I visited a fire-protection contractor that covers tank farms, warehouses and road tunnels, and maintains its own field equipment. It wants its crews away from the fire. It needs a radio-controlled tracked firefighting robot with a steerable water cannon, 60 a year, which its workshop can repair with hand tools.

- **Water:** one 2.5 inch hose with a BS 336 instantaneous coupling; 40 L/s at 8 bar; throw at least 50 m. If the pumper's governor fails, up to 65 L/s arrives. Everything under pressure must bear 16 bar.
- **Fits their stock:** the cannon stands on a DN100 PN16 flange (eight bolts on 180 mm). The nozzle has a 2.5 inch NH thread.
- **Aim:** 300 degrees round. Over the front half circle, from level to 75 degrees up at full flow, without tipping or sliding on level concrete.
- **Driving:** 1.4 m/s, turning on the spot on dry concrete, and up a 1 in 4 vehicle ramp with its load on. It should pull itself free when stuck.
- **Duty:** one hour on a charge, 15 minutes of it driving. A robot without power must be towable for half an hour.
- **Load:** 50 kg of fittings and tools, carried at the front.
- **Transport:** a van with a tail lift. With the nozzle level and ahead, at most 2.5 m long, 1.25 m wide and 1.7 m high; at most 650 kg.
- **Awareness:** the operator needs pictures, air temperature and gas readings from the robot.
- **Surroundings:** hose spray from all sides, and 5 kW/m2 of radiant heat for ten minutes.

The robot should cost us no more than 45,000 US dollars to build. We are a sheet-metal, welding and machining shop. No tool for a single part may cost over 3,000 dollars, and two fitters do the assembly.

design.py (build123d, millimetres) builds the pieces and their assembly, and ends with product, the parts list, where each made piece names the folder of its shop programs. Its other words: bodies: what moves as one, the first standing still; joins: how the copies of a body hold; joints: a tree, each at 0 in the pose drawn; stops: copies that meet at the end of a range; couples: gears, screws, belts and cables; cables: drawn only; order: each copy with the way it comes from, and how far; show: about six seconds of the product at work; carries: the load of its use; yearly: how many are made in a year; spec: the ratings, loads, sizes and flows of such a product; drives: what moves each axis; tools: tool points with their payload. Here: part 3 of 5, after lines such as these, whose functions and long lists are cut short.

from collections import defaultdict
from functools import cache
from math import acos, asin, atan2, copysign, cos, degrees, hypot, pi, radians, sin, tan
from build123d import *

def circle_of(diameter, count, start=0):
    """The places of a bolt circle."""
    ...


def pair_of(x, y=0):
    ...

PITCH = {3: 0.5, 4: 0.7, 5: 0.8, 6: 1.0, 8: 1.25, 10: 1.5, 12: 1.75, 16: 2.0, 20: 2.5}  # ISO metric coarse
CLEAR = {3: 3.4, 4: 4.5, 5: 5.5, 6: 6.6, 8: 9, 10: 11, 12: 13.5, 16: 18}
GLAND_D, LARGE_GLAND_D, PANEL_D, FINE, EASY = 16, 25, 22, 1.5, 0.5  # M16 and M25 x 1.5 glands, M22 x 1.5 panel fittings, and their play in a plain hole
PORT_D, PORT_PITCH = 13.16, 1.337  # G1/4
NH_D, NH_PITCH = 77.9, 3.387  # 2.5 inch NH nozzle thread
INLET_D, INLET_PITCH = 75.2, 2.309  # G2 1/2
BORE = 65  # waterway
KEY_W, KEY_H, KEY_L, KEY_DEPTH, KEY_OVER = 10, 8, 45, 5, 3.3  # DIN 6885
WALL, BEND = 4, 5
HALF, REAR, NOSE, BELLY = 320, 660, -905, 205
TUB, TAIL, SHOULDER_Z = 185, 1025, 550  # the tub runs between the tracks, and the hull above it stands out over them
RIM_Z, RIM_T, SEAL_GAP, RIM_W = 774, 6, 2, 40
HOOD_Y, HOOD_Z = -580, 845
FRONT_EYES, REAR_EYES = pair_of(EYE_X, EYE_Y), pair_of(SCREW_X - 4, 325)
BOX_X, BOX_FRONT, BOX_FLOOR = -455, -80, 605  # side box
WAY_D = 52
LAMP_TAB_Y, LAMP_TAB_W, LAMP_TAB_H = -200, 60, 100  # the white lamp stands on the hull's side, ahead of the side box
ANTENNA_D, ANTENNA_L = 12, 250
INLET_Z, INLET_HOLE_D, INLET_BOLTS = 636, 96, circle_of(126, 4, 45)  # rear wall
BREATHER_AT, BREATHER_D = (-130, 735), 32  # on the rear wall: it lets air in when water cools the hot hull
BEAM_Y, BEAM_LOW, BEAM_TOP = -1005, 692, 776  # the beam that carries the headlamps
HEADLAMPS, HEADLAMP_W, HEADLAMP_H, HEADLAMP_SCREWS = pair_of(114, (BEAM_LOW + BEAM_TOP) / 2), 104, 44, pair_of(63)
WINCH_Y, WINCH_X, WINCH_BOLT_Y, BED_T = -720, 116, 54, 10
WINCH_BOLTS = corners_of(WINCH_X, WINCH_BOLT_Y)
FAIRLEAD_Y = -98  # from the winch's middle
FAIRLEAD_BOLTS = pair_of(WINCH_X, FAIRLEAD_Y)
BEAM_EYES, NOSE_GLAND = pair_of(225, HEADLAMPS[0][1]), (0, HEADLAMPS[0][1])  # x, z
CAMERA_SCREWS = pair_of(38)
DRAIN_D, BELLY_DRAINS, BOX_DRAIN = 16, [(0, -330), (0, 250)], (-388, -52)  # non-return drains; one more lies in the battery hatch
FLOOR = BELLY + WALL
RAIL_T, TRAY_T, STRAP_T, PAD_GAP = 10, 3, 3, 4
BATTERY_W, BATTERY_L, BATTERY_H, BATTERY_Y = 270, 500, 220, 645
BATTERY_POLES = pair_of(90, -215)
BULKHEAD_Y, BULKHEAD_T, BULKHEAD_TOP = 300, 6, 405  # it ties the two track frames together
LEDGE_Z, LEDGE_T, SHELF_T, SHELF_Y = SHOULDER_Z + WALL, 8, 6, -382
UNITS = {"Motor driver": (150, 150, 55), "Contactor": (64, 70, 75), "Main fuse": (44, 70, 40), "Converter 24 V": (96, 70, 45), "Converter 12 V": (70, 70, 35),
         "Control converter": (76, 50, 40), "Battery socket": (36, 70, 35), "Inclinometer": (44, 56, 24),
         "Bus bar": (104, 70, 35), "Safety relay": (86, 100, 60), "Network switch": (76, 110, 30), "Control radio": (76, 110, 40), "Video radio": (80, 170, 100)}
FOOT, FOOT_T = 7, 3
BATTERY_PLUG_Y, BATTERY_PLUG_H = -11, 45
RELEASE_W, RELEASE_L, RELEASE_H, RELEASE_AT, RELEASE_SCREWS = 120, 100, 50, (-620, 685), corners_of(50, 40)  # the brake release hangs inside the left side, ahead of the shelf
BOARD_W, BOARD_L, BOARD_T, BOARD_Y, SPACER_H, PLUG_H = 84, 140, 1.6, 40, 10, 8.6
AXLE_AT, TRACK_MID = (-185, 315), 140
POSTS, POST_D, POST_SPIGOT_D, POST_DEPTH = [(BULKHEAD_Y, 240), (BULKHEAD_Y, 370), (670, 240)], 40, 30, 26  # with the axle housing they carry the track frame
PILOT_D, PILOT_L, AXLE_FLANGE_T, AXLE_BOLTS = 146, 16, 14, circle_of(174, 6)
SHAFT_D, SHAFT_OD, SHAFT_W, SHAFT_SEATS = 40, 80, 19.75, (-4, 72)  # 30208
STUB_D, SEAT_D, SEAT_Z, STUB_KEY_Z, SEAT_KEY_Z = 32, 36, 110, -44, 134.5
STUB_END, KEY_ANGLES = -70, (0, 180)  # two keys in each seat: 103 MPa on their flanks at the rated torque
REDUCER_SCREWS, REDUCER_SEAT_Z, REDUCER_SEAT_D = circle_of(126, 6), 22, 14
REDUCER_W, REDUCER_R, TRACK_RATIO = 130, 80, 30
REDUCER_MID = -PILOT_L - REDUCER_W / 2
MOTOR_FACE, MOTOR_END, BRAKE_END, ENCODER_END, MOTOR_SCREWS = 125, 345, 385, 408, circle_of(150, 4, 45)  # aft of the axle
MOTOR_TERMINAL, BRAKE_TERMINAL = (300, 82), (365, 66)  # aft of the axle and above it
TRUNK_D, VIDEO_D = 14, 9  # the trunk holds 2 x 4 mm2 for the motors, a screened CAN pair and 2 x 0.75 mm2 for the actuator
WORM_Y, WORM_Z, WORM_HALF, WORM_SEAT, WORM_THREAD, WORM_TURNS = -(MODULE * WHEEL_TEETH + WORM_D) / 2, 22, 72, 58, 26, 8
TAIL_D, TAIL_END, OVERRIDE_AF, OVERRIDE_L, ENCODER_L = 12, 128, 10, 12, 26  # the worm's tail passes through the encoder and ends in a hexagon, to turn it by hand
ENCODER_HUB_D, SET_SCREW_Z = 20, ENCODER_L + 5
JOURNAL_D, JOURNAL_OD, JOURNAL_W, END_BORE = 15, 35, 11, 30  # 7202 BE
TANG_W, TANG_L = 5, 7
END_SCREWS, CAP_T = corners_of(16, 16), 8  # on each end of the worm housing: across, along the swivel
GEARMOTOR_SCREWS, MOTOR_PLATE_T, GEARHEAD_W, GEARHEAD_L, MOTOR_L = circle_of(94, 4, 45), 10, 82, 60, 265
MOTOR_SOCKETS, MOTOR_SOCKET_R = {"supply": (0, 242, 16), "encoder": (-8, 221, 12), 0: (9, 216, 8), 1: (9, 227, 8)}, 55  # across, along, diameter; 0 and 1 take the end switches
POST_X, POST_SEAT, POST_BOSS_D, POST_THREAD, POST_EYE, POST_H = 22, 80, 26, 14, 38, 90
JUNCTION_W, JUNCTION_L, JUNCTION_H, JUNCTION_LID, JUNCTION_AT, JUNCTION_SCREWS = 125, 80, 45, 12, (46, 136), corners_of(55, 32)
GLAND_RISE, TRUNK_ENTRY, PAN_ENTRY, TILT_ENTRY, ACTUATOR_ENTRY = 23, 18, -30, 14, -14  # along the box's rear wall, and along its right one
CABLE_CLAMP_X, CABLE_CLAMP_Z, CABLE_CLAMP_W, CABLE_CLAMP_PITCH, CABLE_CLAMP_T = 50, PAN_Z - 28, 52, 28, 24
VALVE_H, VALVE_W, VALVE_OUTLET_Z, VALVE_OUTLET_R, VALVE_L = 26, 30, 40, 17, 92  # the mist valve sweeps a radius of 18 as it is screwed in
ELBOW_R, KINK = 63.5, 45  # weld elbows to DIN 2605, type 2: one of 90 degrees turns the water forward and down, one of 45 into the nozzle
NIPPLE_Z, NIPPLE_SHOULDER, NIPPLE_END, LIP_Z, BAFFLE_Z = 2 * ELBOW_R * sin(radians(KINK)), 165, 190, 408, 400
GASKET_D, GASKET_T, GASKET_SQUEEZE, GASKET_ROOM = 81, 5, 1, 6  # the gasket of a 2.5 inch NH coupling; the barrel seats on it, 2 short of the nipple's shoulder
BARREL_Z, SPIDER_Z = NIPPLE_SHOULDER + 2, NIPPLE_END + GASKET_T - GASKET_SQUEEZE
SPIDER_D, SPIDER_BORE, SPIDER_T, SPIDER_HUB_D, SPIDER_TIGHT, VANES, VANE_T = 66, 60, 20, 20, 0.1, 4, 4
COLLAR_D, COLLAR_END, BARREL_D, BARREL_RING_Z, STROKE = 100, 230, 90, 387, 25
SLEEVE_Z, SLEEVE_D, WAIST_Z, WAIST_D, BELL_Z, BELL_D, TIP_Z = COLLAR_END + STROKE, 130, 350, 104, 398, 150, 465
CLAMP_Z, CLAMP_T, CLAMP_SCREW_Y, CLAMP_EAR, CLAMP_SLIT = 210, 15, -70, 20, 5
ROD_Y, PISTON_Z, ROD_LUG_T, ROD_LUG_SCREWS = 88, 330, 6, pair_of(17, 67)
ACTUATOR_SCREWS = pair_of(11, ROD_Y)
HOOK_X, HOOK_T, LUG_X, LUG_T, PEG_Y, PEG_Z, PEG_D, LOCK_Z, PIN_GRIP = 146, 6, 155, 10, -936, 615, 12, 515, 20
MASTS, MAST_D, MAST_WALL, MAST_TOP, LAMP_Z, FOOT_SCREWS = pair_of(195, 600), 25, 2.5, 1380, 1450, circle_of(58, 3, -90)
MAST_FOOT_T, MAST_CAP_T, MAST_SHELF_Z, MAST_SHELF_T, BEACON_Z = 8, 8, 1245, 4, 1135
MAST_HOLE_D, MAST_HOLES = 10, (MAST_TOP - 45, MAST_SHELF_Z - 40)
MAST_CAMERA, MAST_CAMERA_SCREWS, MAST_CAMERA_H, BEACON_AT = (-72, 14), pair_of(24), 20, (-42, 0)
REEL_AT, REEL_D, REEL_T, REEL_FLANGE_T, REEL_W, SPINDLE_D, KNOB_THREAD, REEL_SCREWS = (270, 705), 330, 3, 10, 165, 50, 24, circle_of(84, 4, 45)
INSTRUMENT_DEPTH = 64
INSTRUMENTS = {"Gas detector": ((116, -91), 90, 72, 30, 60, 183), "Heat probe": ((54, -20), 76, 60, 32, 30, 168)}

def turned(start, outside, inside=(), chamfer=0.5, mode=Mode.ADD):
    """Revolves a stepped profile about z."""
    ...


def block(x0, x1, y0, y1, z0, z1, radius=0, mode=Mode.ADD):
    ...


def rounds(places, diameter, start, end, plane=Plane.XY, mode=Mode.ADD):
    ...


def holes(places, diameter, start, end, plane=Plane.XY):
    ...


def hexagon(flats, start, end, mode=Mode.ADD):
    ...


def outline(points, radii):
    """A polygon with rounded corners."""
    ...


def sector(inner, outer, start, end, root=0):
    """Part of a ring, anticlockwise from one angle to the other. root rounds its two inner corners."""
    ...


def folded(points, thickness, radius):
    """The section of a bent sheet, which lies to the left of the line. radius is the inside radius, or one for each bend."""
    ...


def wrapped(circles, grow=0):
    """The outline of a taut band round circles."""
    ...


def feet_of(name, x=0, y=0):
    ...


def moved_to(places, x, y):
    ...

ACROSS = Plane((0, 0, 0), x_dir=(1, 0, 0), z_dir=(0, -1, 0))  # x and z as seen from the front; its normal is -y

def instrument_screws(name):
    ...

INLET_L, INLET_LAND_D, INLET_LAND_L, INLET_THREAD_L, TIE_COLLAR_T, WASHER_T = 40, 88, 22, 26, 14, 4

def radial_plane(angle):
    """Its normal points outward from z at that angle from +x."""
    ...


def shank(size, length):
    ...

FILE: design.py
@cache
def make_drain_valve():  # its flap, underneath, opens outward only
    with BuildPart() as part:
        turned(-2.5, [(22, 0), (DRAIN_D, WALL), (DRAIN_D + 3, DRAIN_D, WALL + 1.5)], [(0, -1.5), (10, WALL + 1.5)], 0)
    return part.part


@cache
def make_breather():  # its membrane lies under the cap
    with BuildPart() as part:
        turned(-10, [(BREATHER_D, 0), (38, 16)], [(22, 8), (0, 16)])
        hexagon(40, 0, 6)
        holes([(0, 0)], 22, 0, 6)
    return part.part


@cache
def make_grease_nipple():
    with BuildPart() as part:
        shank(6, 5.5)
        hexagon(7, 0, 3)
        turned(3, [(4.8, 6), (4.8, 6.5, 7.5), (6.5, 3.5, 10.5)], chamfer=0)
    return part.part


@cache
def make_cable_clamp():
    with BuildPart() as part:
        block(-CABLE_CLAMP_W / 2, CABLE_CLAMP_W / 2, -15, 15, 0, CABLE_CLAMP_T, 2)
        for place, diameter in zip(pair_of(CABLE_CLAMP_PITCH / 2, CABLE_CLAMP_T / 2), (VIDEO_D, TRUNK_D)):
            holes([place], diameter, -15, 15, ACROSS)
        holes([(0, 0)], CLEAR[6], 0, CABLE_CLAMP_T)
    return part.part


@cache
def make_grommet():
    with BuildPart() as part:
        turned(-2, [(WAY_D + 3, 0), (WAY_D, WALL), (WAY_D + 6, WALL + 2)], [(WAY_D - 6, WALL + 2)], 0)
    return part.part


@cache
def make_mast_bush():
    with BuildPart() as part:
        turned(-4, [(MAST_HOLE_D + 0.2, 0), (MAST_HOLE_D + 3, 1.5)], [(MAST_HOLE_D - 2, 1.5)], 0)
    return part.part


@cache
def make_board_spacer():
    with BuildPart() as part:
        shank(3, 4)
        hexagon(5.5, 0, SPACER_H)
        holes([(0, 0)], 3, 3, SPACER_H)
    return part.part


# ================================================================ bought: track drive
# The reducer's z is the axle and its x runs aft. The motor's z runs aft from the axle, and its y up.
REDUCER_INPUT = Plane((0, 0, REDUCER_MID), x_dir=(0, 0, -1), z_dir=(1, 0, 0))


def motor_flange(start, end, plane=Plane.XY):
    with BuildSketch(plane.offset(start)) as plan:
        RectangleRounded(REDUCER_W - 4, REDUCER_W - 4, 8)
    extrude(plan.sketch, end - start)


@cache
def make_reducer_housing():
    with BuildPart() as part:
        turned(-PILOT_L - REDUCER_W, [(2 * REDUCER_R, -PILOT_L - 8), (PILOT_D - 2, -PILOT_L), (89.95, 4 - PILOT_L)], chamfer=1)
        rounds([(0, 0)], 108, 0, MOTOR_FACE, REDUCER_INPUT)
        motor_flange(MOTOR_FACE - 14, MOTOR_FACE, REDUCER_INPUT)
        turned(-125, [(70, -17.9), (44, -15), (70, 4 - PILOT_L)], chamfer=0, mode=Mode.SUBTRACT)
        for diameter, start, end in ((30, 0, 45), (44, 45, MOTOR_FACE - 14), (36, MOTOR_FACE - 14, MOTOR_FACE)):
            holes([(0, 0)], diameter, start, end, REDUCER_INPUT)
        holes([(0, 0)], 95, MOTOR_FACE - 4, MOTOR_FACE, REDUCER_INPUT)
        holes(REDUCER_SCREWS, 8, -PILOT_L - 16, -PILOT_L)
        holes(MOTOR_SCREWS, 8, MOTOR_FACE - 14, MOTOR_FACE, REDUCER_INPUT)
    return part.part


@cache
def make_reducer_output():
    with BuildPart() as part:
        turned(-124.9, [(69.9, -18)], [(0, STUB_END - 1), (STUB_D, -18)], 0)
        block(-STUB_D / 2 - KEY_OVER, STUB_D / 2 + KEY_OVER, -KEY_W / 2, KEY_W / 2, STUB_END - 1, -18, mode=Mode.SUBTRACT)
    return part.part


@cache
def make_reducer_pinion():
    with BuildPart() as part:
        turned(35.5, [(29.9, 45.1), (43.9, MOTOR_FACE - 14.1), (35.9, MOTOR_FACE - 6)], [(0, 74), (24, MOTOR_FACE - 6)], 0)
        block(0, 15.3, -4, 4, 74, MOTOR_FACE - 6, mode=Mode.SUBTRACT)
    return part.part


@cache
def make_track_motor_stator():
    with BuildPart() as part:
        along, top = MOTOR_TERMINAL
        motor_flange(MOTOR_FACE, MOTOR_FACE + 12)
        turned(MOTOR_FACE - 3, [(94.95, MOTOR_FACE), (124, MOTOR_END)])
        block(-25, 25, 52, top, along - 30, along + 30, 3)
        turned(MOTOR_FACE - 3, [(24.1, MOTOR_FACE + 25), (70, MOTOR_END - 20), (24.1, MOTOR_END)], chamfer=0, mode=Mode.SUBTRACT)
        holes(MOTOR_SCREWS, CLEAR[8], MOTOR_FACE, MOTOR_FACE + 12)
    return part.part


@cache
def make_track_motor_rotor():
    with BuildPart() as part:
        turned(75, [(24, MOTOR_FACE + 25.1), (69, MOTOR_END - 20.1), (24, ENCODER_END - 9)], chamfer=0)
        block(0, 15, -4, 4, 78, 114)
    return part.part


@cache
def make_track_brake():
    with BuildPart() as part:
        along, top = BRAKE_TERMINAL
        turned(MOTOR_END, [(118, BRAKE_END)], [(24.1, BRAKE_END)])
        block(-10, 10, 52, top, along - 8, along + 8, 2)
    return part.part


@cache
def make_track_encoder():
    with BuildPart() as part:
        turned(BRAKE_END, [(72, ENCODER_END - 8), (72, 64, ENCODER_END)], [(24.1, ENCODER_END - 7), (0, ENCODER_END)], 0)
    return part.part


# ================================================================ bought: monitor drives and sensors
@cache
def make_gearhead():
    with BuildPart() as part:
        block(-GEARHEAD_W / 2, GEARHEAD_W / 2, -GEARHEAD_W / 2, GEARHEAD_W / 2, 0, GEARHEAD_L, 6)
        rounds([(0, 0)], END_BORE - 0.05, -3, 0)
        turned(-3, [(14.1, 10), (30, 40), (10.1, GEARHEAD_L)], chamfer=0, mode=Mode.SUBTRACT)
        holes(GEARMOTOR_SCREWS, CLEAR[5], 0, GEARHEAD_L)
    return part.part


@cache
def make_monitor_motor(brake):
    with BuildPart() as part:
        turned(GEARHEAD_L, [(82, 205), (78, 208), (82, MOTOR_L - 8), (82, 70, MOTOR_L)], [(10.1, 120), (0, MOTOR_L)], 0)
        block(35, MOTOR_SOCKET_R - 10, -17, 17, 210, 253, 2)
        for across, along, diameter in MOTOR_SOCKETS.values():
            rounds([(across, along)], diameter, MOTOR_SOCKET_R - 10, MOTOR_SOCKET_R, Plane.YZ)
        if brake:
            block(-5, 5, -14, 14, MOTOR_L, MOTOR_L + 8, 2)  # the brake's release
    return part.part


@cache
def make_motor_shaft():
    with BuildPart() as part:
        start = -MOTOR_PLATE_T - 1.5
        turned(start, [(14, 10.1), (29.8, 39.9), (10, 119)], chamfer=0)
        block(-TANG_W / 2, TANG_W / 2, -6.5, 6.5, start - TANG_L, start)
    return part.part


@cache
def make_worm_encoder():
    with BuildPart() as part:
        block(-22, 22, -22, 22, 0, 6, 5)
        turned(-CAP_T - 0.5, [(END_BORE - 0.05, 0), (34, ENCODER_L)], chamfer=0)
        holes([(0, 0)], ENCODER_HUB_D + 0.1, -CAP_T - 0.5, ENCODER_L)
        holes(END_SCREWS, CLEAR[5], 0, 6)
    return part.part


@cache
def make_encoder_hub():  # it carries the encoder's own magnet ring
    with BuildPart() as part:
        turned(-CAP_T, [(ENCODER_HUB_D, SET_SCREW_Z + 4)], [(TAIL_D, SET_SCREW_Z + 4)], 0.3)
        holes([(0, SET_SCREW_Z)], 4, 0, ENCODER_HUB_D, radial_plane(0))
    return part.part


JUNCTION_REAR = Plane((0, JUNCTION_L / 2, GLAND_RISE), x_dir=(1, 0, 0), z_dir=(0, 1, 0))
JUNCTION_RIGHT = Plane((-JUNCTION_W / 2, 0, GLAND_RISE), x_dir=(0, 1, 0), z_dir=(-1, 0, 0))
JUNCTION_ENTRIES = [(JUNCTION_REAR, TRUNK_ENTRY, LARGE_GLAND_D), (JUNCTION_REAR, PAN_ENTRY, GLAND_D), (JUNCTION_RIGHT, TILT_ENTRY, GLAND_D), (JUNCTION_RIGHT, ACTUATOR_ENTRY, GLAND_D)]
TERMINALS_X, TERMINALS_Y = (-38, 40), (-24, 18)


@cache
def make_junction_box():
    with BuildPart() as part:
        x, y = JUNCTION_W / 2, JUNCTION_L / 2
        block(-x, x, -y, y, 0, JUNCTION_H, 6)
        block(WALL - x, x - WALL, WALL - y, y - WALL, WALL, JUNCTION_H, 2, Mode.SUBTRACT)
        rounds(JUNCTION_SCREWS, 12, WALL, JUNCTION_H)
        block(*TERMINALS_X, *TERMINALS_Y, WALL, GLAND_RISE + 10)  # terminals
        holes(JUNCTION_SCREWS, 5, 0, 14)
        for wall, along, diameter in JUNCTION_ENTRIES:
            holes([(along, 0)], diameter, -WALL, 0, wall)
    return part.part


@cache
def make_junction_lid():
    with BuildPart() as part:
        x, y, top = JUNCTION_W / 2, JUNCTION_L / 2, JUNCTION_H + JUNCTION_LID
        block(-x, x, -y, y, JUNCTION_H, top, 6)
        fillet(part.edges().group_by(Axis.Z)[-1], 2)
        block(12 - x, x - 12, 12 - y, y - 12, JUNCTION_H, top - WALL, 2, Mode.SUBTRACT)
        holes(JUNCTION_SCREWS, 9, top - 4, top)
        rounds(JUNCTION_SCREWS, 7, top - 4, top - 0.5)  # its captive screws
    return part.part


@cache
def make_end_switch():
    with BuildPart() as part:
        turned(0, [(8, 34), (6.5, 42)], chamfer=0)
    return part.part


@cache
def make_actuator():
    with BuildPart() as part:
        start = CLAMP_Z + CLAMP_T
        block(-19, 19, ROD_Y - 20, ROD_Y + 22, start, PISTON_Z + 20, 8)
        holes([(0, ROD_Y)], 20, PISTON_Z - STROKE, PISTON_Z + 10)
        holes([(0, ROD_Y)], 12.1, PISTON_Z + 10, PISTON_Z + 20)
        holes(ACTUATOR_SCREWS, 5, start, start + 14)
    return part.part


@cache
def make_actuator_rod():
    with BuildPart() as part:
        turned(PISTON_Z, [(19.9, PISTON_Z + 10), (12, BELL_Z - ROD_LUG_T), (8, BELL_Z + 11)], chamfer=0)
    return part.part


@cache
def make_mist_valve():  # an outlet on each side
    with BuildPart() as part:
        turned(-12, [(PORT_D, 0), (20, VALVE_OUTLET_Z - 18)], chamfer=0)
        block(-VALVE_H / 2, VALVE_H / 2, -VALVE_W / 2, VALVE_W / 2, VALVE_OUTLET_Z - 18, VALVE_OUTLET_Z + 18, 8)
        rounds([(0, 0)], VALVE_H - 1, VALVE_OUTLET_Z + 18, VALVE_L)
        rounds([(0, VALVE_OUTLET_Z)], 9, -VALVE_OUTLET_R, VALVE_OUTLET_R, ACROSS)
        holes([(0, 0)], 8, -12, VALVE_OUTLET_Z - 12)
    return part.part


@cache
def make_pressure_sensor():
    with BuildPart() as part:
        turned(-12, [(PORT_D, 0), (22, 58), (12, 70)], chamfer=0)
        hexagon(24, 0, 10)
    return part.part


@cache
def make_mist_jet():
    with BuildPart() as part:
        shank(10, 11)
        hexagon(22, 0, 12)
        turned(12, [(20, 24), (20, 12, 34)], chamfer=0)
        for angle in (-90, 30, 150):
            rounds([(0, 19)], 9, 0, 19, radial_plane(angle))
        rounds([(0, 6)], 9, 0, 22, radial_plane(90))  # inlet
    return part.part


RELIEF_L, COUPLING_L = 94, 96  # each from face to face


@cache
def make_relief_valve():  # G2 1/2 at both ends; its swivel nut lets the dump point to the side
    with BuildPart() as part:
        turned(0, [(94, 30), (84, 34), (88, RELIEF_L), (INLET_D, RELIEF_L + INLET_THREAD_L)], chamfer=1)
        middle = [(0, 63)]
        for diameter, start, end in ((56, -85, 110), (44, 110, 122), (52, 122, 140)):  # dump and spring housing, neck, setting cap
            rounds(middle, diameter, start, end, ACROSS)
        turned(0, [(INLET_D, INLET_THREAD_L), (BORE - 3, RELIEF_L + INLET_THREAD_L)], chamfer=0, mode=Mode.SUBTRACT)
        holes(middle, 48, -85, -46, ACROSS)
    return part.part


@cache
def make_hose_coupling():  # 2.5 inch instantaneous male to BS 336
    with BuildPart() as part:
        turned(0, [(94, 32), (70, 58), (82, 70, 78), (70, COUPLING_L)], [(INLET_D, INLET_THREAD_L), (57, COUPLING_L)])
    return part.part


# ================================================================ bought: electrics and fittings
@cache
def make_battery():
    with BuildPart() as part:
        block(-BATTERY_W / 2, BATTERY_W / 2, -BATTERY_L / 2, BATTERY_L / 2, 0, BATTERY_H, 8)
        rounds(BATTERY_POLES, 22, BATTERY_H, BATTERY_H + 16)
    return part.part


@cache
def make_battery_pad():  # drawn as sold; the strap squeezes it by a third
    with BuildPart() as part:
        block(-20, 20, -225, 225, 0, 1.5 * PAD_GAP)
    return part.part


@cache
def make_unit(name):
    width, length, height = UNITS[name]
    with BuildPart() as part:
        block(-width / 2, width / 2, -length / 2 - 2 * FOOT, length / 2 + 2 * FOOT, 0, FOOT_T, 3)
        block(-width / 2, width / 2, -length / 2, length / 2, FOOT_T, height, 3)
        block(-width / 2 + 6, width / 2 - 6, length / 2 - 18, length / 2 - 4, height, height + 10)  # keyed socket
        if name == "Bus bar":
            block(-width / 2 + 6, width / 2 - 6, 4 - length / 2, 18 - length / 2, height, height + 10)
        holes(feet_of(name), CLEAR[4], 0, FOOT_T)
    return part.part


@cache
def make_brake_release():
    with BuildPart() as part:
        x, y = RELEASE_W / 2, RELEASE_L / 2
        block(-x, x, -y, y, 0, RELEASE_H, 3)
        block(6 - x, x - 6, y - 18, y - 4, RELEASE_H, RELEASE_H + 10)  # keyed socket
        holes(RELEASE_SCREWS, 4, 0, 9)
    return part.part


@cache
def make_battery_plug():  # it is pulled upward by its grip
    with BuildPart() as part:
        foot = UNITS["Battery socket"][2]
        block(-16, 16, BATTERY_PLUG_Y - 22, BATTERY_PLUG_Y + 22, foot, foot + BATTERY_PLUG_H - 8, 4)
        block(-18, 18, BATTERY_PLUG_Y - 24, BATTERY_PLUG_Y + 24, foot + BATTERY_PLUG_H - 8, foot + BATTERY_PLUG_H, 4)
    return part.part


def panel_fitting(behind):
    turned(-behind, [(PANEL_D - 2, -10), (PANEL_D, 0)], chamfer=0)


@cache
def make_stop_button():
    with BuildPart() as part:
        panel_fitting(45)
        turned(0, [(32, 8), (22, 20), (44, 28), (44, 30, 36)], chamfer=0)
    return part.part


@cache
def make_tow_switch():
    with BuildPart() as part:
        panel_fitting(45)
        turned(0, [(30, 14)], chamfer=1)
        block(-1.5, 1.5, -11, 11, 14, 36, 1)  # its key
    return part.part


@cache
def make_isolator():
    with BuildPart() as part:
        panel_fitting(45)
        turned(0, [(64, 18)], chamfer=2)
        block(-8, 8, -30, 30, 18, 40, 4)
    return part.part


@cache
def make_charging_socket():
    with BuildPart() as part:
        panel_fitting(30)
        turned(0, [(38, 5), (32, 24)], chamfer=1)
    return part.part


@cache
def make_green_lamp():
    with BuildPart() as part:
        panel_fitting(30)
        turned(0, [(36, 8), (36, 20, 18)], chamfer=0)
    return part.part


@cache
def make_white_lamp():
    with BuildPart() as part:
        panel_fitting(30)
        block(-22, 22, -42, 42, 0, 18, 10)
    return part.part


@cache
def make_beacon():
    with BuildPart() as part:
        shank(ANTENNA_D, 12)
        turned(0, [(34, 10), (30, 46), (30, 16, 56)], chamfer=0)
    return part.part


@cache
def make_antenna():
    with BuildPart() as part:
        shank(ANTENNA_D, 12)
        turned(0, [(20, 30), (14, 60), (11, 8, ANTENNA_L)], chamfer=0)
    return part.part


@cache
def make_headlamp():
    with BuildPart() as part:
        block(-72, 72, -31, 31, 0, 5, 14)
        block(-56, 56, -28, 28, 5, 16, 20)
        block(-HEADLAMP_W / 2, HEADLAMP_W / 2, -HEADLAMP_H / 2, HEADLAMP_H / 2, -48, 0, 10)
        block(-50, 50, -22, 22, 13, 16, 18, Mode.SUBTRACT)
        holes(HEADLAMP_SCREWS, CLEAR[4], 0, 5)
    return part.part


@cache
def make_headlamp_lens():
    with BuildPart() as part:
        block(-50, 50, -22, 22, 13, 16, 18)
        rounds(pair_of(24), 38, 16, 19)
    return part.part


LAMP_RISE = LAMP_Z - MAST_TOP - MAST_CAP_T


@cache
def make_mast_lamp():
    with BuildPart() as part:
        shank(10, 18)
        extrude(ACROSS * folded([(-54, LAMP_RISE + 10), (-54, 0), (54, 0), (54, LAMP_RISE + 10)], 4, 6), 13, both=True)
        rounds([(0, LAMP_RISE)], 18, -58, 58, Plane.YZ)
        rounds([(0, LAMP_RISE)], 98, -14, 36, ACROSS)
        rounds([(0, LAMP_RISE)], 70, -32, -14, ACROSS)
        holes([(0, LAMP_RISE)], 86, 33, 36, ACROSS)
    return part.part


@cache
def make_mast_lamp_lens():
    with BuildPart() as part:
        rounds([(0, LAMP_RISE)], 86, 33, 39, ACROSS)
    return part.part


@cache
def make_camera():
    """It looks toward -y."""
    with BuildPart() as part:
        block(-46, 46, -16, 16, 0, 4, 5)
        extrude(ACROSS * outline([(-29, 4), (29, 4), (29, 60), (-29, 60)], 9), 50, both=True)
        block(-31, 31, -66, 40, 60, 63, 6)
        holes([(0, 32)], 40, 47, 50, ACROSS)
        holes(CAMERA_SCREWS, CLEAR[4], 0, 4)
    return part.part


@cache
def make_camera_window():
    with BuildPart() as part:
        rounds([(0, 32)], 40, 47, 50, ACROSS)
    return part.part


@cache
def make_mast_camera():
    """It looks toward -y."""
    with BuildPart() as part:
        block(-30, 30, -7, 7, 0, 4, 6)
        extrude(ACROSS * outline([(-14, 0), (14, 0), (14, MAST_CAMERA_H), (-14, MAST_CAMERA_H)], [0, 0, 7, 7]), 16, both=True)
        rounds([(0, MAST_CAMERA_H / 2)], 14, 16, 20, ACROSS)
        holes(MAST_CAMERA_SCREWS, CLEAR[4], 0, 4)
    return part.part


BAR_RISE, BAR_ROWS = 92, [(0, -15), (0, 15)]


@cache
def make_light_bar():
    lens = make_light_bar_lens()
    with BuildPart() as part:
        block(-46, 46, -16, 16, 0, 4, 5)
        block(-22, 22, -12, 12, 4, BAR_RISE - 30, 5)
        with BuildSketch(ACROSS.offset(-14)):
            with Locations((0, BAR_RISE)):
                RectangleRounded(126, 68, 8)
        extrude(amount=48)
        add(lens, mode=Mode.SUBTRACT)
        for x in range(-50, 51, 20):  # cooling fins
            block(x - 2, x + 2, 14, 28, BAR_RISE - 28, BAR_RISE + 28)
        holes(CAMERA_SCREWS, CLEAR[4], 0, 4)
    return part.part


@cache
def make_light_bar_lens():
    """One moulding, which shows through the housing's two windows."""
    with BuildPart() as part:
        with BuildSketch(ACROSS.offset(29)):
            with Locations((0, BAR_RISE)):
                RectangleRounded(118, 56, 5)
        extrude(amount=2)
        with BuildSketch(ACROSS.offset(31)):
            with Locations(*moved_to(BAR_ROWS, 0, BAR_RISE)):
                RectangleRounded(114, 21, 5)
        extrude(amount=7)
    return part.part


BEAM_RISE = 68  # of the horn's and the cameras' axes over the lamp beam


def hollow_foot():
    """The lead leaves through the M16 x 1.5 stud."""
    turned(-10, [(GLAND_D, 0), (40, 6), (40, 22, 12), (22, BEAM_RISE)], chamfer=0)


def looking_ahead(start, outside, inside=()):
    with BuildPart(mode=Mode.PRIVATE) as body:
        turned(start, outside, inside, 1.5)
    with Locations(ACROSS * Pos(0, BEAM_RISE)):
        add(body.part)


@cache
def make_horn():
    with BuildPart() as part:
        hollow_foot()
        looking_ahead(-40, [(44, 60, -32), (60, 12), (60, 76, 34), (76, 104, 50), (104, 55)], [(0, 16), (24, 34), (68, 96, 55)])
    return part.part


@cache
def make_driving_camera():
    with BuildPart() as part:
        hollow_foot()
        looking_ahead(-40, [(56, 70, -30), (70, 36), (76, 52)], [(0, 44), (62, 52)])
    return part.part


@cache
def make_thermal_camera():
    with BuildPart() as part:
        hollow_foot()
        extrude(ACROSS * Pos(0, BEAM_RISE) * outline([(-36, -28), (36, -28), (36, 28), (-36, 28)], 9), 36, both=True)
        looking_ahead(36, [(44, 52)], [(0, 44), (34, 52)])
    return part.part


@cache
def make_lens(diameter):
    with BuildPart() as part:
        rounds([(0, BEAM_RISE)], diameter, 44, 47, ACROSS)
    return part.part


@cache
def make_instrument(name):
    """Its back lies on z = 0, and its probe stands along y."""
    place, width, height, probe, foot, tip = INSTRUMENTS[name]
    with BuildPart() as part:
        block(-width / 2, width / 2, -height / 2, height / 2, 0, INSTRUMENT_DEPTH, 6)
        chamfer(part.edges().group_by(Axis.Z)[-1], 1.5)
        upright = [(0, INSTRUMENT_DEPTH / 2)]
        rounds(upright, 14, -foot - 1, 0, ACROSS)
        rounds(upright, probe, -tip, -foot, ACROSS)
        holes(instrument_screws(name), CLEAR[5], 0, INSTRUMENT_DEPTH)
    return part.part


WINCH_AXIS, DRUM_HALF = 62, 86


@cache
def make_winch():
    with BuildPart() as part:
        block(-132, 132, -68, 68, 0, 8, 8)
        for side in (-1, 1):
            extrude(Plane.YZ.offset(side * (DRUM_HALF + 8)) * outline([(-58, 8), (58, 8), (50, 116), (-50, 116)], [0, 0, 22, 22]), 7, both=True)
        rounds([(0, WINCH_AXIS)], 82, -228, -DRUM_HALF - 15, Plane.YZ)
        rounds([(0, WINCH_AXIS)], 88, DRUM_HALF + 15, 190, Plane.YZ)
        rounds([(160, 0)], 26, WINCH_AXIS, 130)
        rounds([(-34, 104), (34, 104)], 10, -DRUM_HALF - 1, DRUM_HALF + 1, Plane.YZ)
        rounds([(0, WINCH_AXIS)], 30, -DRUM_HALF - 1, DRUM_HALF + 1, Plane.YZ)
        holes(WINCH_BOLTS, CLEAR[8], 0, 8)
    return part.part


@cache
def make_winch_drum():
    with BuildPart() as part:
        turned(-DRUM_HALF, [(92, 4 - DRUM_HALF), (76, DRUM_HALF - 4), (92, DRUM_HALF)], [(30, DRUM_HALF)], 0)
    return part.part


ROPE_D, ROLLER_D = 6, 26
ROLLER_ZS = (WINCH_AXIS - (ROLLER_D + ROPE_D) / 2, WINCH_AXIS + (ROLLER_D + ROPE_D) / 2)


@cache
def make_fairlead():
    with BuildPart() as part:
        cheek = DRUM_HALF + 4
        block(-132, 132, FAIRLEAD_Y - 16, FAIRLEAD_Y + 16, 0, 8, 6)
        for side in (-1, 1):
            extrude(Plane.YZ.offset(side * cheek) * wrapped([(FAIRLEAD_Y, 16, 15), (FAIRLEAD_Y, ROLLER_ZS[1], 16)]), 4, both=True)
        rounds([(FAIRLEAD_Y, z) for z in ROLLER_ZS], 12, -cheek - 8, cheek + 8, Plane.YZ)
        holes(FAIRLEAD_BOLTS, CLEAR[8], 0, 8)
    return part.part


@cache
def make_winch_hook():  # the rope is wound in until the hook's buffer lies on the rollers
    with BuildPart() as part:
        buffer = -FAIRLEAD_Y + ROLLER_D / 2
        rounds([(0, WINCH_AXIS)], ROPE_D, 38, buffer, ACROSS)
        rounds([(0, WINCH_AXIS)], 44, buffer, buffer + 16, ACROSS)
        rounds([(0, WINCH_AXIS)], 16, buffer + 16, buffer + 40, ACROSS)
        with BuildSketch(Plane.YZ.offset(-6) * Pos(-buffer - 60, WINCH_AXIS)):
            add(sector(14, 30, 100, 385))
        extrude(amount=12)
    return part.part


@cache
def make_star_knob():
    with BuildPart() as part:
        shank(12, 22)
        turned(0, [(28, 10), (60, 26)], chamfer=1.5)
        holes(circle_of(72, 6), 22, 10, 26)
    return part.part


# ================================================================ the list of pieces
S235, S355, C45, CRMO, SS = "mild steel S235", "structural steel S355", "steel C45", "alloy steel 42CrMo4", "stainless steel 304"
SHEET_AL, BAR_AL, TUBE_AL = "aluminium 5052-H32", "aluminium 6061-T6", "aluminium 6063-T6"
BLACK, RED, WHITE = "#17181b paint", "#d3142b paint", "#f0f0f2 paint"
PIECES = {}


def thread(male, size, start, end, pitch=None):
    """A thread between two points, or two heights on z."""
    start, end = (p if isinstance(p, tuple) else (0, 0, p) for p in (start, end))
    return {"male": male, "d": size, "pitch": pitch or PITCH[size], "from": start, "to": end}


def made(material, finish, *names):
    for name in names:
        PIECES[name] = {"folder": name.lower().replace(" ", "_"), "material": material, "finish": finish}


def bought(name, sold_as, grams, finish="black plastic", material="aluminium", *threads):
    PIECES[name] = {"bought": sold_as, "grams": grams, "finish": finish, "material": material, **({"threads": list(threads)} if threads else {})}


made(S235, BLACK, "Right hull side", "Left hull side", "Belly", "Nose", "Rim", "Axle doubler", "Inlet seat", "Side box", "Box front", "Box back", "Battery rail", "Battery tray",
     "Shelf ledge", "Winch bed", "Lamp beam", "Beam end", "Basket lug", "Tub side", "Camera bracket", "Sleeve lug", "Bulkhead", "Hatch frame", "Battery hatch",
     "Mast", "Mast foot", "Mast shelf", "Beacon tab", "Mast cap", "Frame post", "Shoulder", "Eye doubler", "Tail deck", "Rear wall", "Lamp tab")
made(S355, BLACK, "Inner plate", "Outer plate")
made(S235, "zinc steel", "Battery strap", "Tension block")
made(S235, RED, "Sprocket plate", "Tension lug", "Frame stay")
made(C45, "blackened steel", "Axle housing", "Sprocket hub")
made(C45, "zinc steel", "Wheel axle", "Axle spacer")
made(C45, RED, "Frame tie")
made(CRMO, "blackened steel", "Drive shaft")
made(CRMO, "steel", "Worm")
made("stainless steel 420", "stainless steel", "Seal sleeve")
made(SHEET_AL, BLACK, "Main deck", "Plinth wall", "Plinth top", "Front cover", "Box lid", "Inner carrier disc", "Outer carrier disc", "Carrier flange", "Box bracket", "Cage hood", "Cage panel")
made(SHEET_AL, "#34363c paint", "Lamp panel")
made(SHEET_AL, WHITE, "Basket wall", "Basket back", "Basket floor", "Basket hook")
made(SHEET_AL, "#d8d6d2 paint", "Radio guard")
made(SHEET_AL, "aluminium", "Driver shelf")
made(TUBE_AL, WHITE, "Basket rim", "Basket rib", "Basket tie")
made(BAR_AL, BLACK, "Carrier spindle", "Tie collar", "Motor plate")
made(BAR_AL, RED, "Idler", "Road wheel", "Sprocket", "Worm cap", "Cable post")
made(BAR_AL, "aluminium", "Hub tube", "Bearing cover", "Tilt cover", "Straightener", "Baffle")
made(BAR_AL, "grey anodised aluminium", "Barrel", "Spray sleeve", "Nozzle clamp")
made("aluminium A356", RED, "Waterway", "Gear housing")
made(SS, "stainless steel", "Feed pipe", "Feed flange", "Seal bush", "Inlet", "Pedestal", "Pedestal flange", "Outlet spigot", "Nozzle nipple", "Baffle stem")
made("rubber NR", "black rubber", "Idler tyre", "Road tyre")
made("foam", "black rubber", "Deck gasket", "Hatch gasket")
made("rubber EPDM", "black rubber", "Nozzle gasket")
made("rubber EPDM", "#f4d316 rubber", "Bumper")

made("FR4", "green plastic", "Controller board")
PIECES["Nozzle nipple"]["threads"] = [thread(True, NH_D, NIPPLE_SHOULDER + 6, NIPPLE_END, NH_PITCH)]
PIECES["Barrel"]["threads"] = [thread(False, NH_D, BARREL_Z, SPIDER_Z - GASKET_ROOM, NH_PITCH)]
PIECES["Straightener"]["threads"] = [thread(False, 12, SPIDER_Z, SPIDER_Z + SPIDER_T)]
PIECES["Baffle stem"]["threads"] = [thread(True, 12, SPIDER_Z + 1, SPIDER_Z + SPIDER_T - 3), thread(True, 12, BAFFLE_Z + 3, BAFFLE_Z + 21)]
PIECES["Baffle"]["threads"] = [thread(False, 12, BAFFLE_Z, BAFFLE_Z + 22)]
PIECES["Cable post"]["threads"] = [thread(True, 8, -2, -POST_THREAD)]
PIECES["Gear housing"]["threads"] = [thread(False, 8, *[(POST_X, POST_SEAT - depth, WORM_Z) for depth in (0, POST_THREAD + 2)])]

for size, length in ((3, 6), (4, 8), (5, 16), (5, 25), (5, 30), (5, 70), (6, 12), (6, 16), (6, 40), (8, 12), (8, 16), (8, 20), (8, 25), (8, 30), (8, 50), (12, 30)):
    PIECES[f"Cap screw M{size}x{length}"] = {"bought": f"ISO4762 M{size}x{length}"}
for size, length in ((4, 10), (6, 10), (6, 12), (6, 16), (8, 80)):
    PIECES[f"Button screw M{size}x{length}"] = {"bought": f"ISO7380 M{size}x{length}"}
for size, length in ((10, 55), (10, 200), (16, 50)):
    PIECES[f"Hex bolt M{size}x{length}"] = {"bought": f"ISO4017 M{size}x{length}"}
for name, sold_as in {"Nut M10": "ISO4032 M10", "Lock nut M6": "ISO7040 M6", "Lock nut M8": "ISO7040 M8", "Lock nut M20": "ISO7040 M20", "Thin nut M12": "ISO4035 M12", "Peg": "ISO2338 12x30", "Set screw": "ISO4026 M4x5", "Cable gland": "GLAND M16",
                      "Axle O ring": "ORING 141x3", "Swivel O ring": "ORING 71x2.65", "Bush O ring": "ORING 80x2.5", "Sleeve O ring": "ORING 86x2.5", "Feed O ring": "ORING 75x3", "Inlet O ring": "ORING 87x3"}.items():
    PIECES[name] = {"bought": sold_as}
STEEL = ("steel", "steel")
bought("Axle bolt", "flange bolt DIN 6921 M10x25, 10.9", 27, "zinc steel", "steel", thread(True, 10, 0, -25))
bought("Stay bolt", "flange bolt DIN 6921 M10x35, 10.9", 33, "zinc steel", "steel", thread(True, 10, 0, -35))
bought("Long axle bolt", "flange bolt DIN 6921 M10x45, 10.9", 39, "zinc steel", "steel", thread(True, 10, 0, -45))
bought("Wide washer", "heavy washer DIN 6340 8.4 x 23 x 4", 11, "stainless steel", "stainless steel")
for angle, grams in ((90, 980), (KINK, 490)):
    bought(f"Weld elbow {angle}", f"butt-weld elbow DIN 2605, type 2, {angle} degrees, 76.1 x 5.6, stainless steel 304", grams, "stainless steel", SS)
bought("Stop pin", "hardened stainless dowel pin ISO 8734 8 x 30", 12, "stainless steel", "stainless steel")
bought("Limit pin", "hardened stainless dowel pin ISO 8734 10 x 26", 16, "stainless steel", "stainless steel")
bought("Wheel bearing inner", "sealed ball bearing 6004-2RS, 20 x 42 x 12, with waterproof grease", 24, *STEEL)
bought("Wheel bearing outer", PIECES["Wheel bearing inner"]["bought"], 45, *STEEL)
bought("Weld nut", "weld nut DIN 929 M12", 14, *STEEL, thread(False, 12, 0, 10))
bought("Shaft nut", "lock nut KM8, M40 x 1.5, with locking insert", 85, *STEEL, thread(False, SHAFT_D, 0, 9, FINE))
bought("Shaft bearing cone", "tapered roller bearing 30208, 40 x 80", 270, *STEEL)
bought("Shaft bearing cup", "tapered roller bearing 30208, 40 x 80", 150, *STEEL)
bought("Swivel bearing inner", "stainless double-row ball bearing 3816-2RS, 80 x 100 x 15", 100, "stainless steel", "stainless steel")
bought("Swivel bearing outer", "stainless double-row ball bearing 3816-2RS, 80 x 100 x 15", 130, "stainless steel", "stainless steel")
bought("Worm bearing inner", "angular contact ball bearing 7202 BE, 15 x 35 x 11", 18, *STEEL)
bought("Worm bearing outer", PIECES["Worm bearing inner"]["bought"], 27, *STEEL)
bought("Shaft seal", "double-lip shaft seal 55 x 85 x 10, FKM", 46, "black rubber", "rubber FKM")
bought("Swivel circlip", "circlip DIN 471 80 x 2.5", 27, "blackened steel", "spring steel")
bought("Wheel circlip", "circlip DIN 471 52 x 2, zinc-flake coated", 11, "zinc steel", "spring steel")
bought("Shaft key", "key DIN 6885 A 10 x 8 x 45", 27, *STEEL)
bought("Wheel key", "key DIN 6885 A 6 x 6 x 22", 6, *STEEL)
bought("Worm wheel", "throated worm wheel, module 2.5, 44 teeth, for a single-start 28 worm, aluminium bronze CuAl10Ni, bored 80 with two keyways", 850, "bronze", "bronze")
bought("Guide ring", "split PTFE guide ring 85 x 90 x 9.7", 15, "brown plastic", "PTFE")
bought("Swivel guide ring", "split guide ring 71 x 76 x 5.6, fabric laminate with PTFE, for water, 90 MPa", 4, "brown plastic", "phenolic laminate")
bought("Grease nipple", "grease nipple DIN 71412 M6", 3, "zinc steel", "steel", thread(True, 6, 0, -5.5))
bought("Track belt", "rubber track belt 230 x 63 x 51, cord reinforced", 17000, "black rubber", "rubber")
REDUCER = "right-angle bevel and planetary reducer 30:1, 300 N m, 600 peak, hollow output 32 with two keyways"
TRACK_MOTOR = "brushless motor 48 V 3 kW 3000 rpm 9.5 N m with Hall sensors, 16 N m spring brake and encoder"
bought("Reducer housing", REDUCER, 6500, "aluminium", "steel", *[thread(False, 8, (x, y, -PILOT_L), (x, y, -PILOT_L - 16)) for x, y in REDUCER_SCREWS],
       *[thread(False, 8, *[tuple(REDUCER_INPUT.from_local_coords((x, y, z))) for z in (MOTOR_FACE, MOTOR_FACE - 14)]) for x, y in MOTOR_SCREWS])
bought("Reducer output", REDUCER, 3000, *STEEL)
bought("Reducer pinion", REDUCER, 700, *STEEL)
bought("Track motor stator", TRACK_MOTOR, 7500, BLACK)
bought("Track motor rotor", TRACK_MOTOR, 3500, *STEEL)
bought("Track brake", TRACK_MOTOR, 2000, *STEEL)
bought("Track encoder", TRACK_MOTOR, 150)
for axis, ratio in (("Pan", 15), ("Tilt", 30)):
    sold_as = f"brushless geared motor 24 V 200 W 3000 rpm, {ratio}:1, with driver, sockets for supply and CAN, encoder and two end switches, and a short-proof sensor supply, IP67"
    sold_as += ", with 0.5 N m spring brake and hand release" if axis == "Tilt" else ""
    bought(f"{axis} motor", sold_as, 2400 if axis == "Tilt" else 2100, BLACK)
    bought(f"{axis} motor shaft", sold_as, 220, *STEEL)
    bought(f"{axis} gearhead", sold_as, 750, BLACK)
bought("Worm encoder", "magnetic multi-turn absolute encoder with hollow shaft 12, 24 V, CAN, IP67", 110, BLACK)
bought("Encoder hub", PIECES["Worm encoder"]["bought"], 45, "stainless steel", "stainless steel", thread(False, 4, (TAIL_D / 2, 0, SET_SCREW_Z), (ENCODER_HUB_D / 2, 0, SET_SCREW_Z)))
bought("End switch", "inductive proximity switch M8 x 1, flush, range 1.5, 24 V", 18, "brass", "brass", thread(True, 8, 0, 34, 1))
bought("Switch nut", "thin lock nut for a sensor, M8 x 1", 2, "brass", "brass", thread(False, 8, 0, 4, 1))
ACTUATOR = "linear actuator 24 V 20 W, 750 N, stroke 25, self-locking, with end switches"
bought("Sleeve actuator", ACTUATOR, 480, BLACK, "aluminium", *[thread(False, 5, (x, y, CLAMP_Z + CLAMP_T), (x, y, CLAMP_Z + CLAMP_T + 14)) for x, y in ACTUATOR_SCREWS])
bought("Actuator rod", ACTUATOR, 70, "stainless steel", "stainless steel", thread(True, 8, BELL_Z - ROD_LUG_T, BELL_Z + 11))
bought("Mist valve", "compact solenoid valve 24 V 8 W with strainer and two outlets, G1/4, 16 bar", 300, "stainless steel", "stainless steel", thread(True, PORT_D, 0, -12, PORT_PITCH))
bought("Pressure sensor", "pressure transmitter 25 bar, 4 to 20 mA, 8 to 30 V, G1/4", 90, "stainless steel", "stainless steel", thread(True, PORT_D, 0, -12, PORT_PITCH))
bought("Mist jet", "brass mist head with three jets and a side inlet, M10 foot", 95, "brass", "brass", thread(True, 10, 0, -11))
bought("Relief valve", "in-line pressure relief valve for fire hose, like DIN 14380, G2 1/2 with swivel nut, 16 bar; set to open at 9 bar, it dumps 30 L/s at 10", 3400, "aluminium", "aluminium",
       thread(False, INLET_D, 0, INLET_THREAD_L, INLET_PITCH), thread(True, INLET_D, RELIEF_L, RELIEF_L + INLET_THREAD_L, INLET_PITCH))
bought("Junction box", "die-cast junction box 125 x 80 x 57, IP67, with twelve spring terminals, tapped for its glands", 480, BLACK, "aluminium",
       *[thread(False, 5, (x, y, 0), (x, y, 14)) for x, y in JUNCTION_SCREWS],
       *[thread(False, size, *[tuple(wall.from_local_coords((along, 0, depth))) for depth in (0, -WALL)], FINE) for wall, along, size in JUNCTION_ENTRIES])
bought("Junction box lid", PIECES["Junction box"]["bought"], 160, BLACK)
bought("Hose coupling", "instantaneous male coupling 2.5 inch BS 336 with female BSP thread", 500, "aluminium", "aluminium", thread(False, INLET_D, 0, INLET_THREAD_L, INLET_PITCH))
bought("Battery", "lithium iron phosphate battery 51.2 V 100 Ah, 200 A, 400 A peak, sealed, with protection board and thermistor", 44000, "#2b4a7a paint", "steel")
bought("Motor driver", "brushless motor driver 48 V, 80 A, 160 A peak, CAN, brake output", 1500, "aluminium")
bought("Inclinometer", "two-axis inclinometer, 60 degrees each way, 10 to 30 V, 30 mA, CAN", 120, "aluminium")
bought("Contactor", "contactor 250 A with precharge, coil 24 V", 520, material="plastic")
bought("Main fuse", "fuse 250 A 80 V in its holder", 160, material="plastic")
bought("Converter 24 V", "DC converter 48 V to 24 V 40 A, fused", 800, "aluminium")
bought("Converter 12 V", "DC converter 48 V to 12 V 10 A, fused", 280, "aluminium")
bought("Control converter", "DC converter 48 V to 24 V 15 A, fused", 350, "aluminium")
bought("Battery socket", "two-pole battery connector 250 A, keyed and finger-proof", 160, "grey plastic", "plastic")
bought("Battery plug", PIECES["Battery socket"]["bought"], 140, "grey plastic", "plastic")
bought("Bus bar", "three-pole bus bar 300 A with branch fuses and cover", 450, material="plastic")
bought("Network switch", "Ethernet switch 12 V 8 W, twelve ports with power for cameras and instruments", 260, "aluminium")
bought("Safety relay", "two-channel safety relay 24 V with 40 A contacts and through terminals", 380, "yellow plastic", "plastic")
bought("Brake release", "brake release unit 24 V 5 A with two changeover contacts, its own 3 Ah lithium iron phosphate battery, protection board, thermistor and 48 V charger", 1100, "aluminium", "aluminium",
       *[thread(False, 4, (x, y, 0), (x, y, 9)) for x, y in RELEASE_SCREWS])
bought("Control radio", "radio control receiver 24 V with stop contacts, CAN", 320, "aluminium")
bought("Video radio", "video encoder and radio 12 V 25 W with two antenna sockets, IP67", 1100, BLACK)
PANEL = thread(True, PANEL_D, 0, -10, FINE)
bought("Stop button", "emergency stop switch, two contacts, M22", 80, "red plastic", "plastic", PANEL)
bought("Tow switch", "key switch, one closing and one opening contact, IP67, M22", 70, "black plastic", "plastic", PANEL)
bought("Isolator", "battery isolator switch 300 A, M22", 260, "red plastic", "plastic", PANEL)
bought("Charging socket", "charging socket 60 V 30 A with cap, M22", 70, "black plastic", "plastic", PANEL)
bought("Green lamp", "LED signal lamp 24 V 1 W, M22", 35, "#2fe07a plastic", "plastic", PANEL)
bought("White lamp", "LED marker lamp 24 V 3 W, M22", 80, "white plastic", "plastic", PANEL)
bought("Beacon", "LED beacon 24 V 2 W, M12", 60, "#3a62e8 plastic", "plastic", thread(True, ANTENNA_D, 0, -12))
bought("Antenna", "whip antenna, M12", 60, "black plastic", "plastic", thread(True, ANTENNA_D, 0, -12))
bought("Headlamp", "LED headlamp 24 V 20 W, IP67", 480, BLACK)
bought("Headlamp lens", PIECES["Headlamp"]["bought"], 25, "#fffef2 plastic", "PC")
bought("Mast lamp", "LED work lamp 24 V 30 W with its bracket, IP67", 620, BLACK, "aluminium", thread(True, 10, 0, -18))
bought("Mast lamp lens", PIECES["Mast lamp"]["bought"], 40, "#fffef2 plastic", "PC")
bought("Camera", "camera 12 V 4 W in a sealed housing", 420, BLACK)
bought("Camera window", PIECES["Camera"]["bought"], 10, "#27405c plastic", "glass")
bought("Mast camera", "miniature camera 12 V 2 W, IP67", 45, "#565a60 paint")
bought("Light bar", "two-row LED light bar 24 V 12 W on its foot, IP67", 650, BLACK)
bought("Light bar lens", PIECES["Light bar"]["bought"], 50, "#fffef2 plastic", "PC")
HOLLOW_STUD = thread(True, GLAND_D, 0, -10, FINE)
bought("Horn", "network horn loudspeaker 12 V 10 W on a hollow M16 stud, IP67", 700, "#2a2c31 paint", "aluminium", HOLLOW_STUD)
bought("Driving camera", "wide-angle camera 12 V 6 W with a ring of infrared lamps, on a hollow M16 stud, IP67", 450, BLACK, "aluminium", HOLLOW_STUD)
bought("Driving camera window", PIECES["Driving camera"]["bought"], 20, "#8d98a6 plastic", "glass")
bought("Thermal camera", "thermal camera 12 V 4 W on a hollow M16 stud, IP67", 480, BLACK, "aluminium", HOLLOW_STUD)
bought("Thermal camera window", PIECES["Thermal camera"]["bought"], 10, "#8d98a6 plastic", "glass")
bought("Winch", "rope winch 48 V 400 W, 9 kN, with brake, reversing relay, radio remote, roller fairlead and hook", 6500, BLACK, "steel")
bought("Winch drum", PIECES["Winch"]["bought"], 2500, *STEEL)
bought("Fairlead", PIECES["Winch"]["bought"], 900, BLACK, "steel")
bought("Fairlead roller", PIECES["Winch"]["bought"], 350, "zinc steel", "steel")
bought("Winch hook", PIECES["Winch"]["bought"], 300, "zinc steel", "steel")
bought("Eye bolt", "swivel eye bolt M12 x 18, 750 kg in any direction", 190, "zinc steel", "steel", thread(True, 12, 0, -18))
bought("Long eye bolt", "swivel eye bolt M12 x 28, 750 kg in any direction", 200, "zinc steel", "steel", thread(True, 12, 0, -28))
bought("Panel nut", "lock nut for a panel fitting, M22 x 1.5", 9, "brass", "brass", thread(False, PANEL_D, 0, 5, FINE))
bought("Gland nut", "lock nut for a cable gland, M16 x 1.5", 5, "brass", "brass", thread(False, GLAND_D, 0, 4, FINE))
bought("Peg shim", "nylon shim washer 13 x 24 x 2.5", 1, "white plastic", "PA6")
bought("Spacer ring", "spacer ring 6.4 x 11 x 2", 1, "stainless steel", "stainless steel")
bought("Eye spacer ring", "spacer ring 13 x 20 x 2", 3, "stainless steel", "stainless steel")
bought("Battery pad", "self-adhesive foam strip 40 x 6, 450 long", 18, "black rubber", "foam")
bought("Locking pin", "ball lock pin 12 x 20", 70, "stainless steel", "stainless steel")
bought("Grommet", "rubber grommet for a hole of 52 in 4 mm", 12, "black rubber", "rubber EPDM")
bought("Mast bush", "cable bush for a hole of 10", 1, "black rubber", "rubber EPDM")
bought("Mast gland", "cable gland M16 with a seal for three cables of 3.5 and a blanking pin, IP68", 9, "black plastic", "PA6", thread(True, GLAND_D, 0, -8, FINE))
bought("Trunk gland", "cable gland M25 x 1.5 for cables of 11 to 17, IP68", 22, "black plastic", "PA6", thread(True, LARGE_GLAND_D, 0, -8, FINE))
bought("Drain valve", "non-return drain grommet for a hole of 16 in 4 mm", 2, "black rubber", "rubber EPDM")
bought("Breather", "membrane breather M32 x 1.5 with its seal, IP67, 16 L/min at 12 mbar", 20, "black plastic", "PC", thread(True, BREATHER_D, 0, -10, FINE))
bought("Breather nut", "lock nut for a cable gland, M32 x 1.5", 14, "brass", "brass", thread(False, BREATHER_D, 0, 5, FINE))
bought("Cable clamp", "twin clamp for cables of 14 and 9", 35, "black plastic", "PA6")
bought("Small weld nut", "weld nut DIN 929 M8", 6, *STEEL, thread(False, 8, 0, 6.5))
bought("Board spacer", "hexagon spacer M3 x 10, male and female", 2, "brass", "brass", thread(True, 3, 0, -4), thread(False, 3, SPACER_H, 3))
bought("Star knob", "star knob 60, M12 x 22", 90, "#d3142b plastic", "plastic", thread(True, 12, 0, -22))
for name, sold_as, grams in (("Gas detector", "four-gas detector with sampling probe, 12 V 3 W, Ethernet, IP67", 900), ("Heat probe", "air temperature and heat flux transmitter, 12 V 2 W, Ethernet, IP67", 750)):
    bought(name, sold_as, grams, RED)


# ================================================================ where each copy stands, and how it gets there
# Screws and threaded fittings go in with a thread locker that also seals; flanges on the hull and the swivels with a liquid gasket.
PLACES, BODIES, ORDER, JOINS = defaultdict(list), defaultdict(list, hull=[]), [], []
JOINTS, STOPS, COUPLES, DRIVES = [], [], [], []
UP, DOWN, LEFT, RIGHT, AFT, AHEAD = (0, 0, 1), (0, 0, -1), (1, 0, 0), (-1, 0, 0), (0, 1, 0), (0, -1, 0)
HOME, FLIP = Location(), Rot(180, 0, 0)


def facing(origin, z, x=None):
    return Plane(origin, x_dir=x, z_dir=z).location


def point(frame, *local):
    return [round(v, 3) for v in (frame * Pos(*local)).position]


def heading(frame, local=UP):
    return [round(v, 6) for v in (frame * Pos(*local)).position - frame.position]


def stand(name, at, body="hull"):
    PLACES[name].append(at)
    BODIES[body].append(f"{name}-{len(PLACES[name])}")
    return BODIES[body][-1]


def step(steps, copies, way, travel, **more):
    steps.append({"put": list(copies), "from": list(way), "travel": travel, **more})


def fit(steps, name, place, way=None, travel=80, body="hull", **more):
    """One copy, which comes along its own z unless a way is given."""
    copy = stand(name, place, body)
    step(steps, [copy], way or heading(place), travel, **more)
    return copy


def fit_all(steps, name, places, travel=80, body="hull"):
    copies = [stand(name, at, body) for at in places]
    step(steps, copies, heading(places[0]), travel)
    return copies


def screws(steps, name, frame, places, z, body="hull", flipped=False):
    length = int(name.rpartition("x")[2]) if name[-1].isdigit() else 40
    return fit_all(steps, name, [frame * Pos(x, y, z) * (FLIP if flipped else HOME) for x, y in places], length + 5, body)


def unit(steps, parts, at, way=None, travel=80):
    """The parts of one bought unit, each (name, body)."""
    copies = [stand(name, at, body) for name, body in parts]
    step(steps, copies, way or heading(at), travel)
    return copies


def group(steps, name, members, way, travel):
    steps.append({"group": name, "steps": members})
    step(steps, ["@" + name], way, travel)


def join(how, copy, *others):
    JOINS.extend([copy, other, how] for other in others)


def hinge(name, on, moves, frame, local=(0, 0, 0), axis=UP, **more):
    JOINTS.append({"name": name, "type": "hinge", "on": on, "moves": moves, "at": point(frame, *local), "axis": heading(frame, axis), **more})


SIDE_ON = lambda x: facing((x, 0, 0), LEFT, AFT)  # for plates drawn in y and z
REAR_WALL = lambda x, z, y=REAR: facing((x, y, z), AFT, LEFT)
RELEASE = facing((HALF - WALL, *RELEASE_AT), RIGHT, AHEAD)
HANDS = {"right": -1, "left": 1}


def on_track(side, place, out=0):
    """A place in y and z, that far out from the tub's side. Its own z points outward and its y up."""
    return facing((side * (TUB + out), *place), (side, 0, 0), (0, side, 0))


def track_plate(side, out, thickness):
    """For a plate drawn in y and z that begins that far out."""
    return SIDE_ON(side * (TUB + out + thickness / 2) - thickness / 2)


def track_motor(side):
    return facing((side * (TUB + REDUCER_MID), *AXLE_AT), AFT, RIGHT)


def build_hull():
    """MAG welded with every outside seam closed, then leak tested, drilled, bored and coated."""
    belly = fit(ORDER, "Belly", HOME)
    join("weld", fit(ORDER, "Hatch frame", Pos(0, BATTERY_Y, FLOOR)), belly)
    bulkhead = fit(ORDER, "Bulkhead", REAR_WALL(0, 0, BULKHEAD_Y - BULKHEAD_T / 2) * Rot(0, 0, 180), UP)
    join("weld", bulkhead, belly)
    tubs, shoulders, sides = [], [], {}
    for hand, side in HANDS.items():
        out, members = (side, 0, 0), []
        tubs.append(fit(members, "Tub side", track_plate(side, -WALL, WALL)))
        join("weld", tubs[-1], fit(members, "Axle doubler", on_track(side, AXLE_AT, -PILOT_L), (-side, 0, 0), 30), *fit_all(members, "Frame post", [on_track(side, place) for place in POSTS], 20))
        group(ORDER, f"{hand} tub side", members, out, 60)
        join("weld", tubs[-1], belly, bulkhead)
        shoulders.append(fit(ORDER, "Shoulder", Pos(TUB - WALL if side > 0 else WALL - HALF, 0, SHOULDER_Z)))
        sides[side] = fit(ORDER, f"{hand.capitalize()} hull side", SIDE_ON(side * (HALF - WALL / 2) - WALL / 2), out)
        join("weld", shoulders[-1], tubs[-1], sides[side], fit(ORDER, "Shelf ledge", Pos(0, SHELF_Y, LEDGE_Z) * Rot(0, 0, 90 - 90 * side), travel=300))
    rear = fit(ORDER, "Rear wall", facing((0, REAR, 0), AHEAD, LEFT), UP, 250)
    join("weld", rear, *shoulders, *sides.values(), fit(ORDER, "Inlet seat", REAR_WALL(0, INLET_Z, REAR - WALL - BED_T), UP, 250))
    join("weld", fit(ORDER, "Tail deck", Pos(0, 0, SHOULDER_Z), travel=250), rear, belly, *tubs)
    nose = []
    hood = fit(nose, "Nose", HOME)
    eye_plates = fit_all(nose, "Eye doubler", [Pos(x, y, HOOD_Z - WALL) * Rot(0, 0, 180 * (x < 0)) * FLIP for x, y in FRONT_EYES], 30)
    join("weld", hood, *eye_plates)
    join("weld", hood, *fit_all(nose, "Winch bed", [Pos(x, y, HOOD_Z) for x, y in pair_of(WINCH_X, WINCH_Y)]))
    members = []
    beam = fit(members, "Lamp beam", HOME)
    join("weld", beam, *fit_all(members, "Weld nut", [REAR_WALL(x, z, BEAM_Y + WALL) for x, z in BEAM_EYES], 30))
    group(nose, "lamp beam", members, AHEAD, 80)
    join("weld", beam, hood, fit(nose, "Beam end", SIDE_ON(-HALF), RIGHT), fit(nose, "Beam end", SIDE_ON(HALF - WALL)))
    group(ORDER, "nose", nose, UP, 400)
    join("weld", hood, belly, *shoulders, *sides.values())
    lugs = [fit(ORDER, "Basket lug", SIDE_ON(side * (LUG_X + LUG_T / 2) - LUG_T / 2), AHEAD, 120) for side in (-1, 1)]
    for lug in lugs:
        join("weld", lug, hood, belly)
    for plate, wall in zip(eye_plates, sides.values()):
        join("weld", plate, wall)
    side = []
    box = fit(side, "Side box", HOME)
    join("weld", box, *fit_all(side, "Small weld nut", [SIDE_ON(BOX_X + WALL) * Pos(y, z) for y, z in moved_to(REEL_SCREWS, *REEL_AT)], 30))
    group(ORDER, "side box", side, RIGHT, 80)
    front = fit(ORDER, "Box front", facing((0, BOX_FRONT + WALL, 0), AHEAD, LEFT))
    back = fit(ORDER, "Box back", facing((0, REAR, 0), AHEAD, LEFT), AFT)
    join("weld", box, sides[-1], front, back)
    join("weld", sides[-1], front, back, fit(ORDER, "Lamp tab", facing((0, LAMP_TAB_Y + WALL, 0), AHEAD, LEFT), RIGHT))
    top = []
    rim = fit(top, "Rim", Pos(0, 0, RIM_Z))
    join("weld", rim, *fit_all(top, "Weld nut", [Pos(x, y, RIM_Z) * FLIP for x, y in REAR_EYES], 30))
    group(ORDER, "rim", top, UP, 150)
    join("weld", rim, rear, hood, box, front, back, *sides.values())
    for side, lug in zip((-1, 1), lugs):
        join("weld", fit(ORDER, "Peg", facing((side * (LUG_X + LUG_T), PEG_Y, PEG_Z), (-side, 0, 0)), travel=30), lug)


def bearing(steps, name, at, way, travel, inner, outer):
    """inner, outer: the bodies of its rings."""
    return unit(steps, [(f"{name} inner", inner), (f"{name} outer", outer)], at, way, travel)
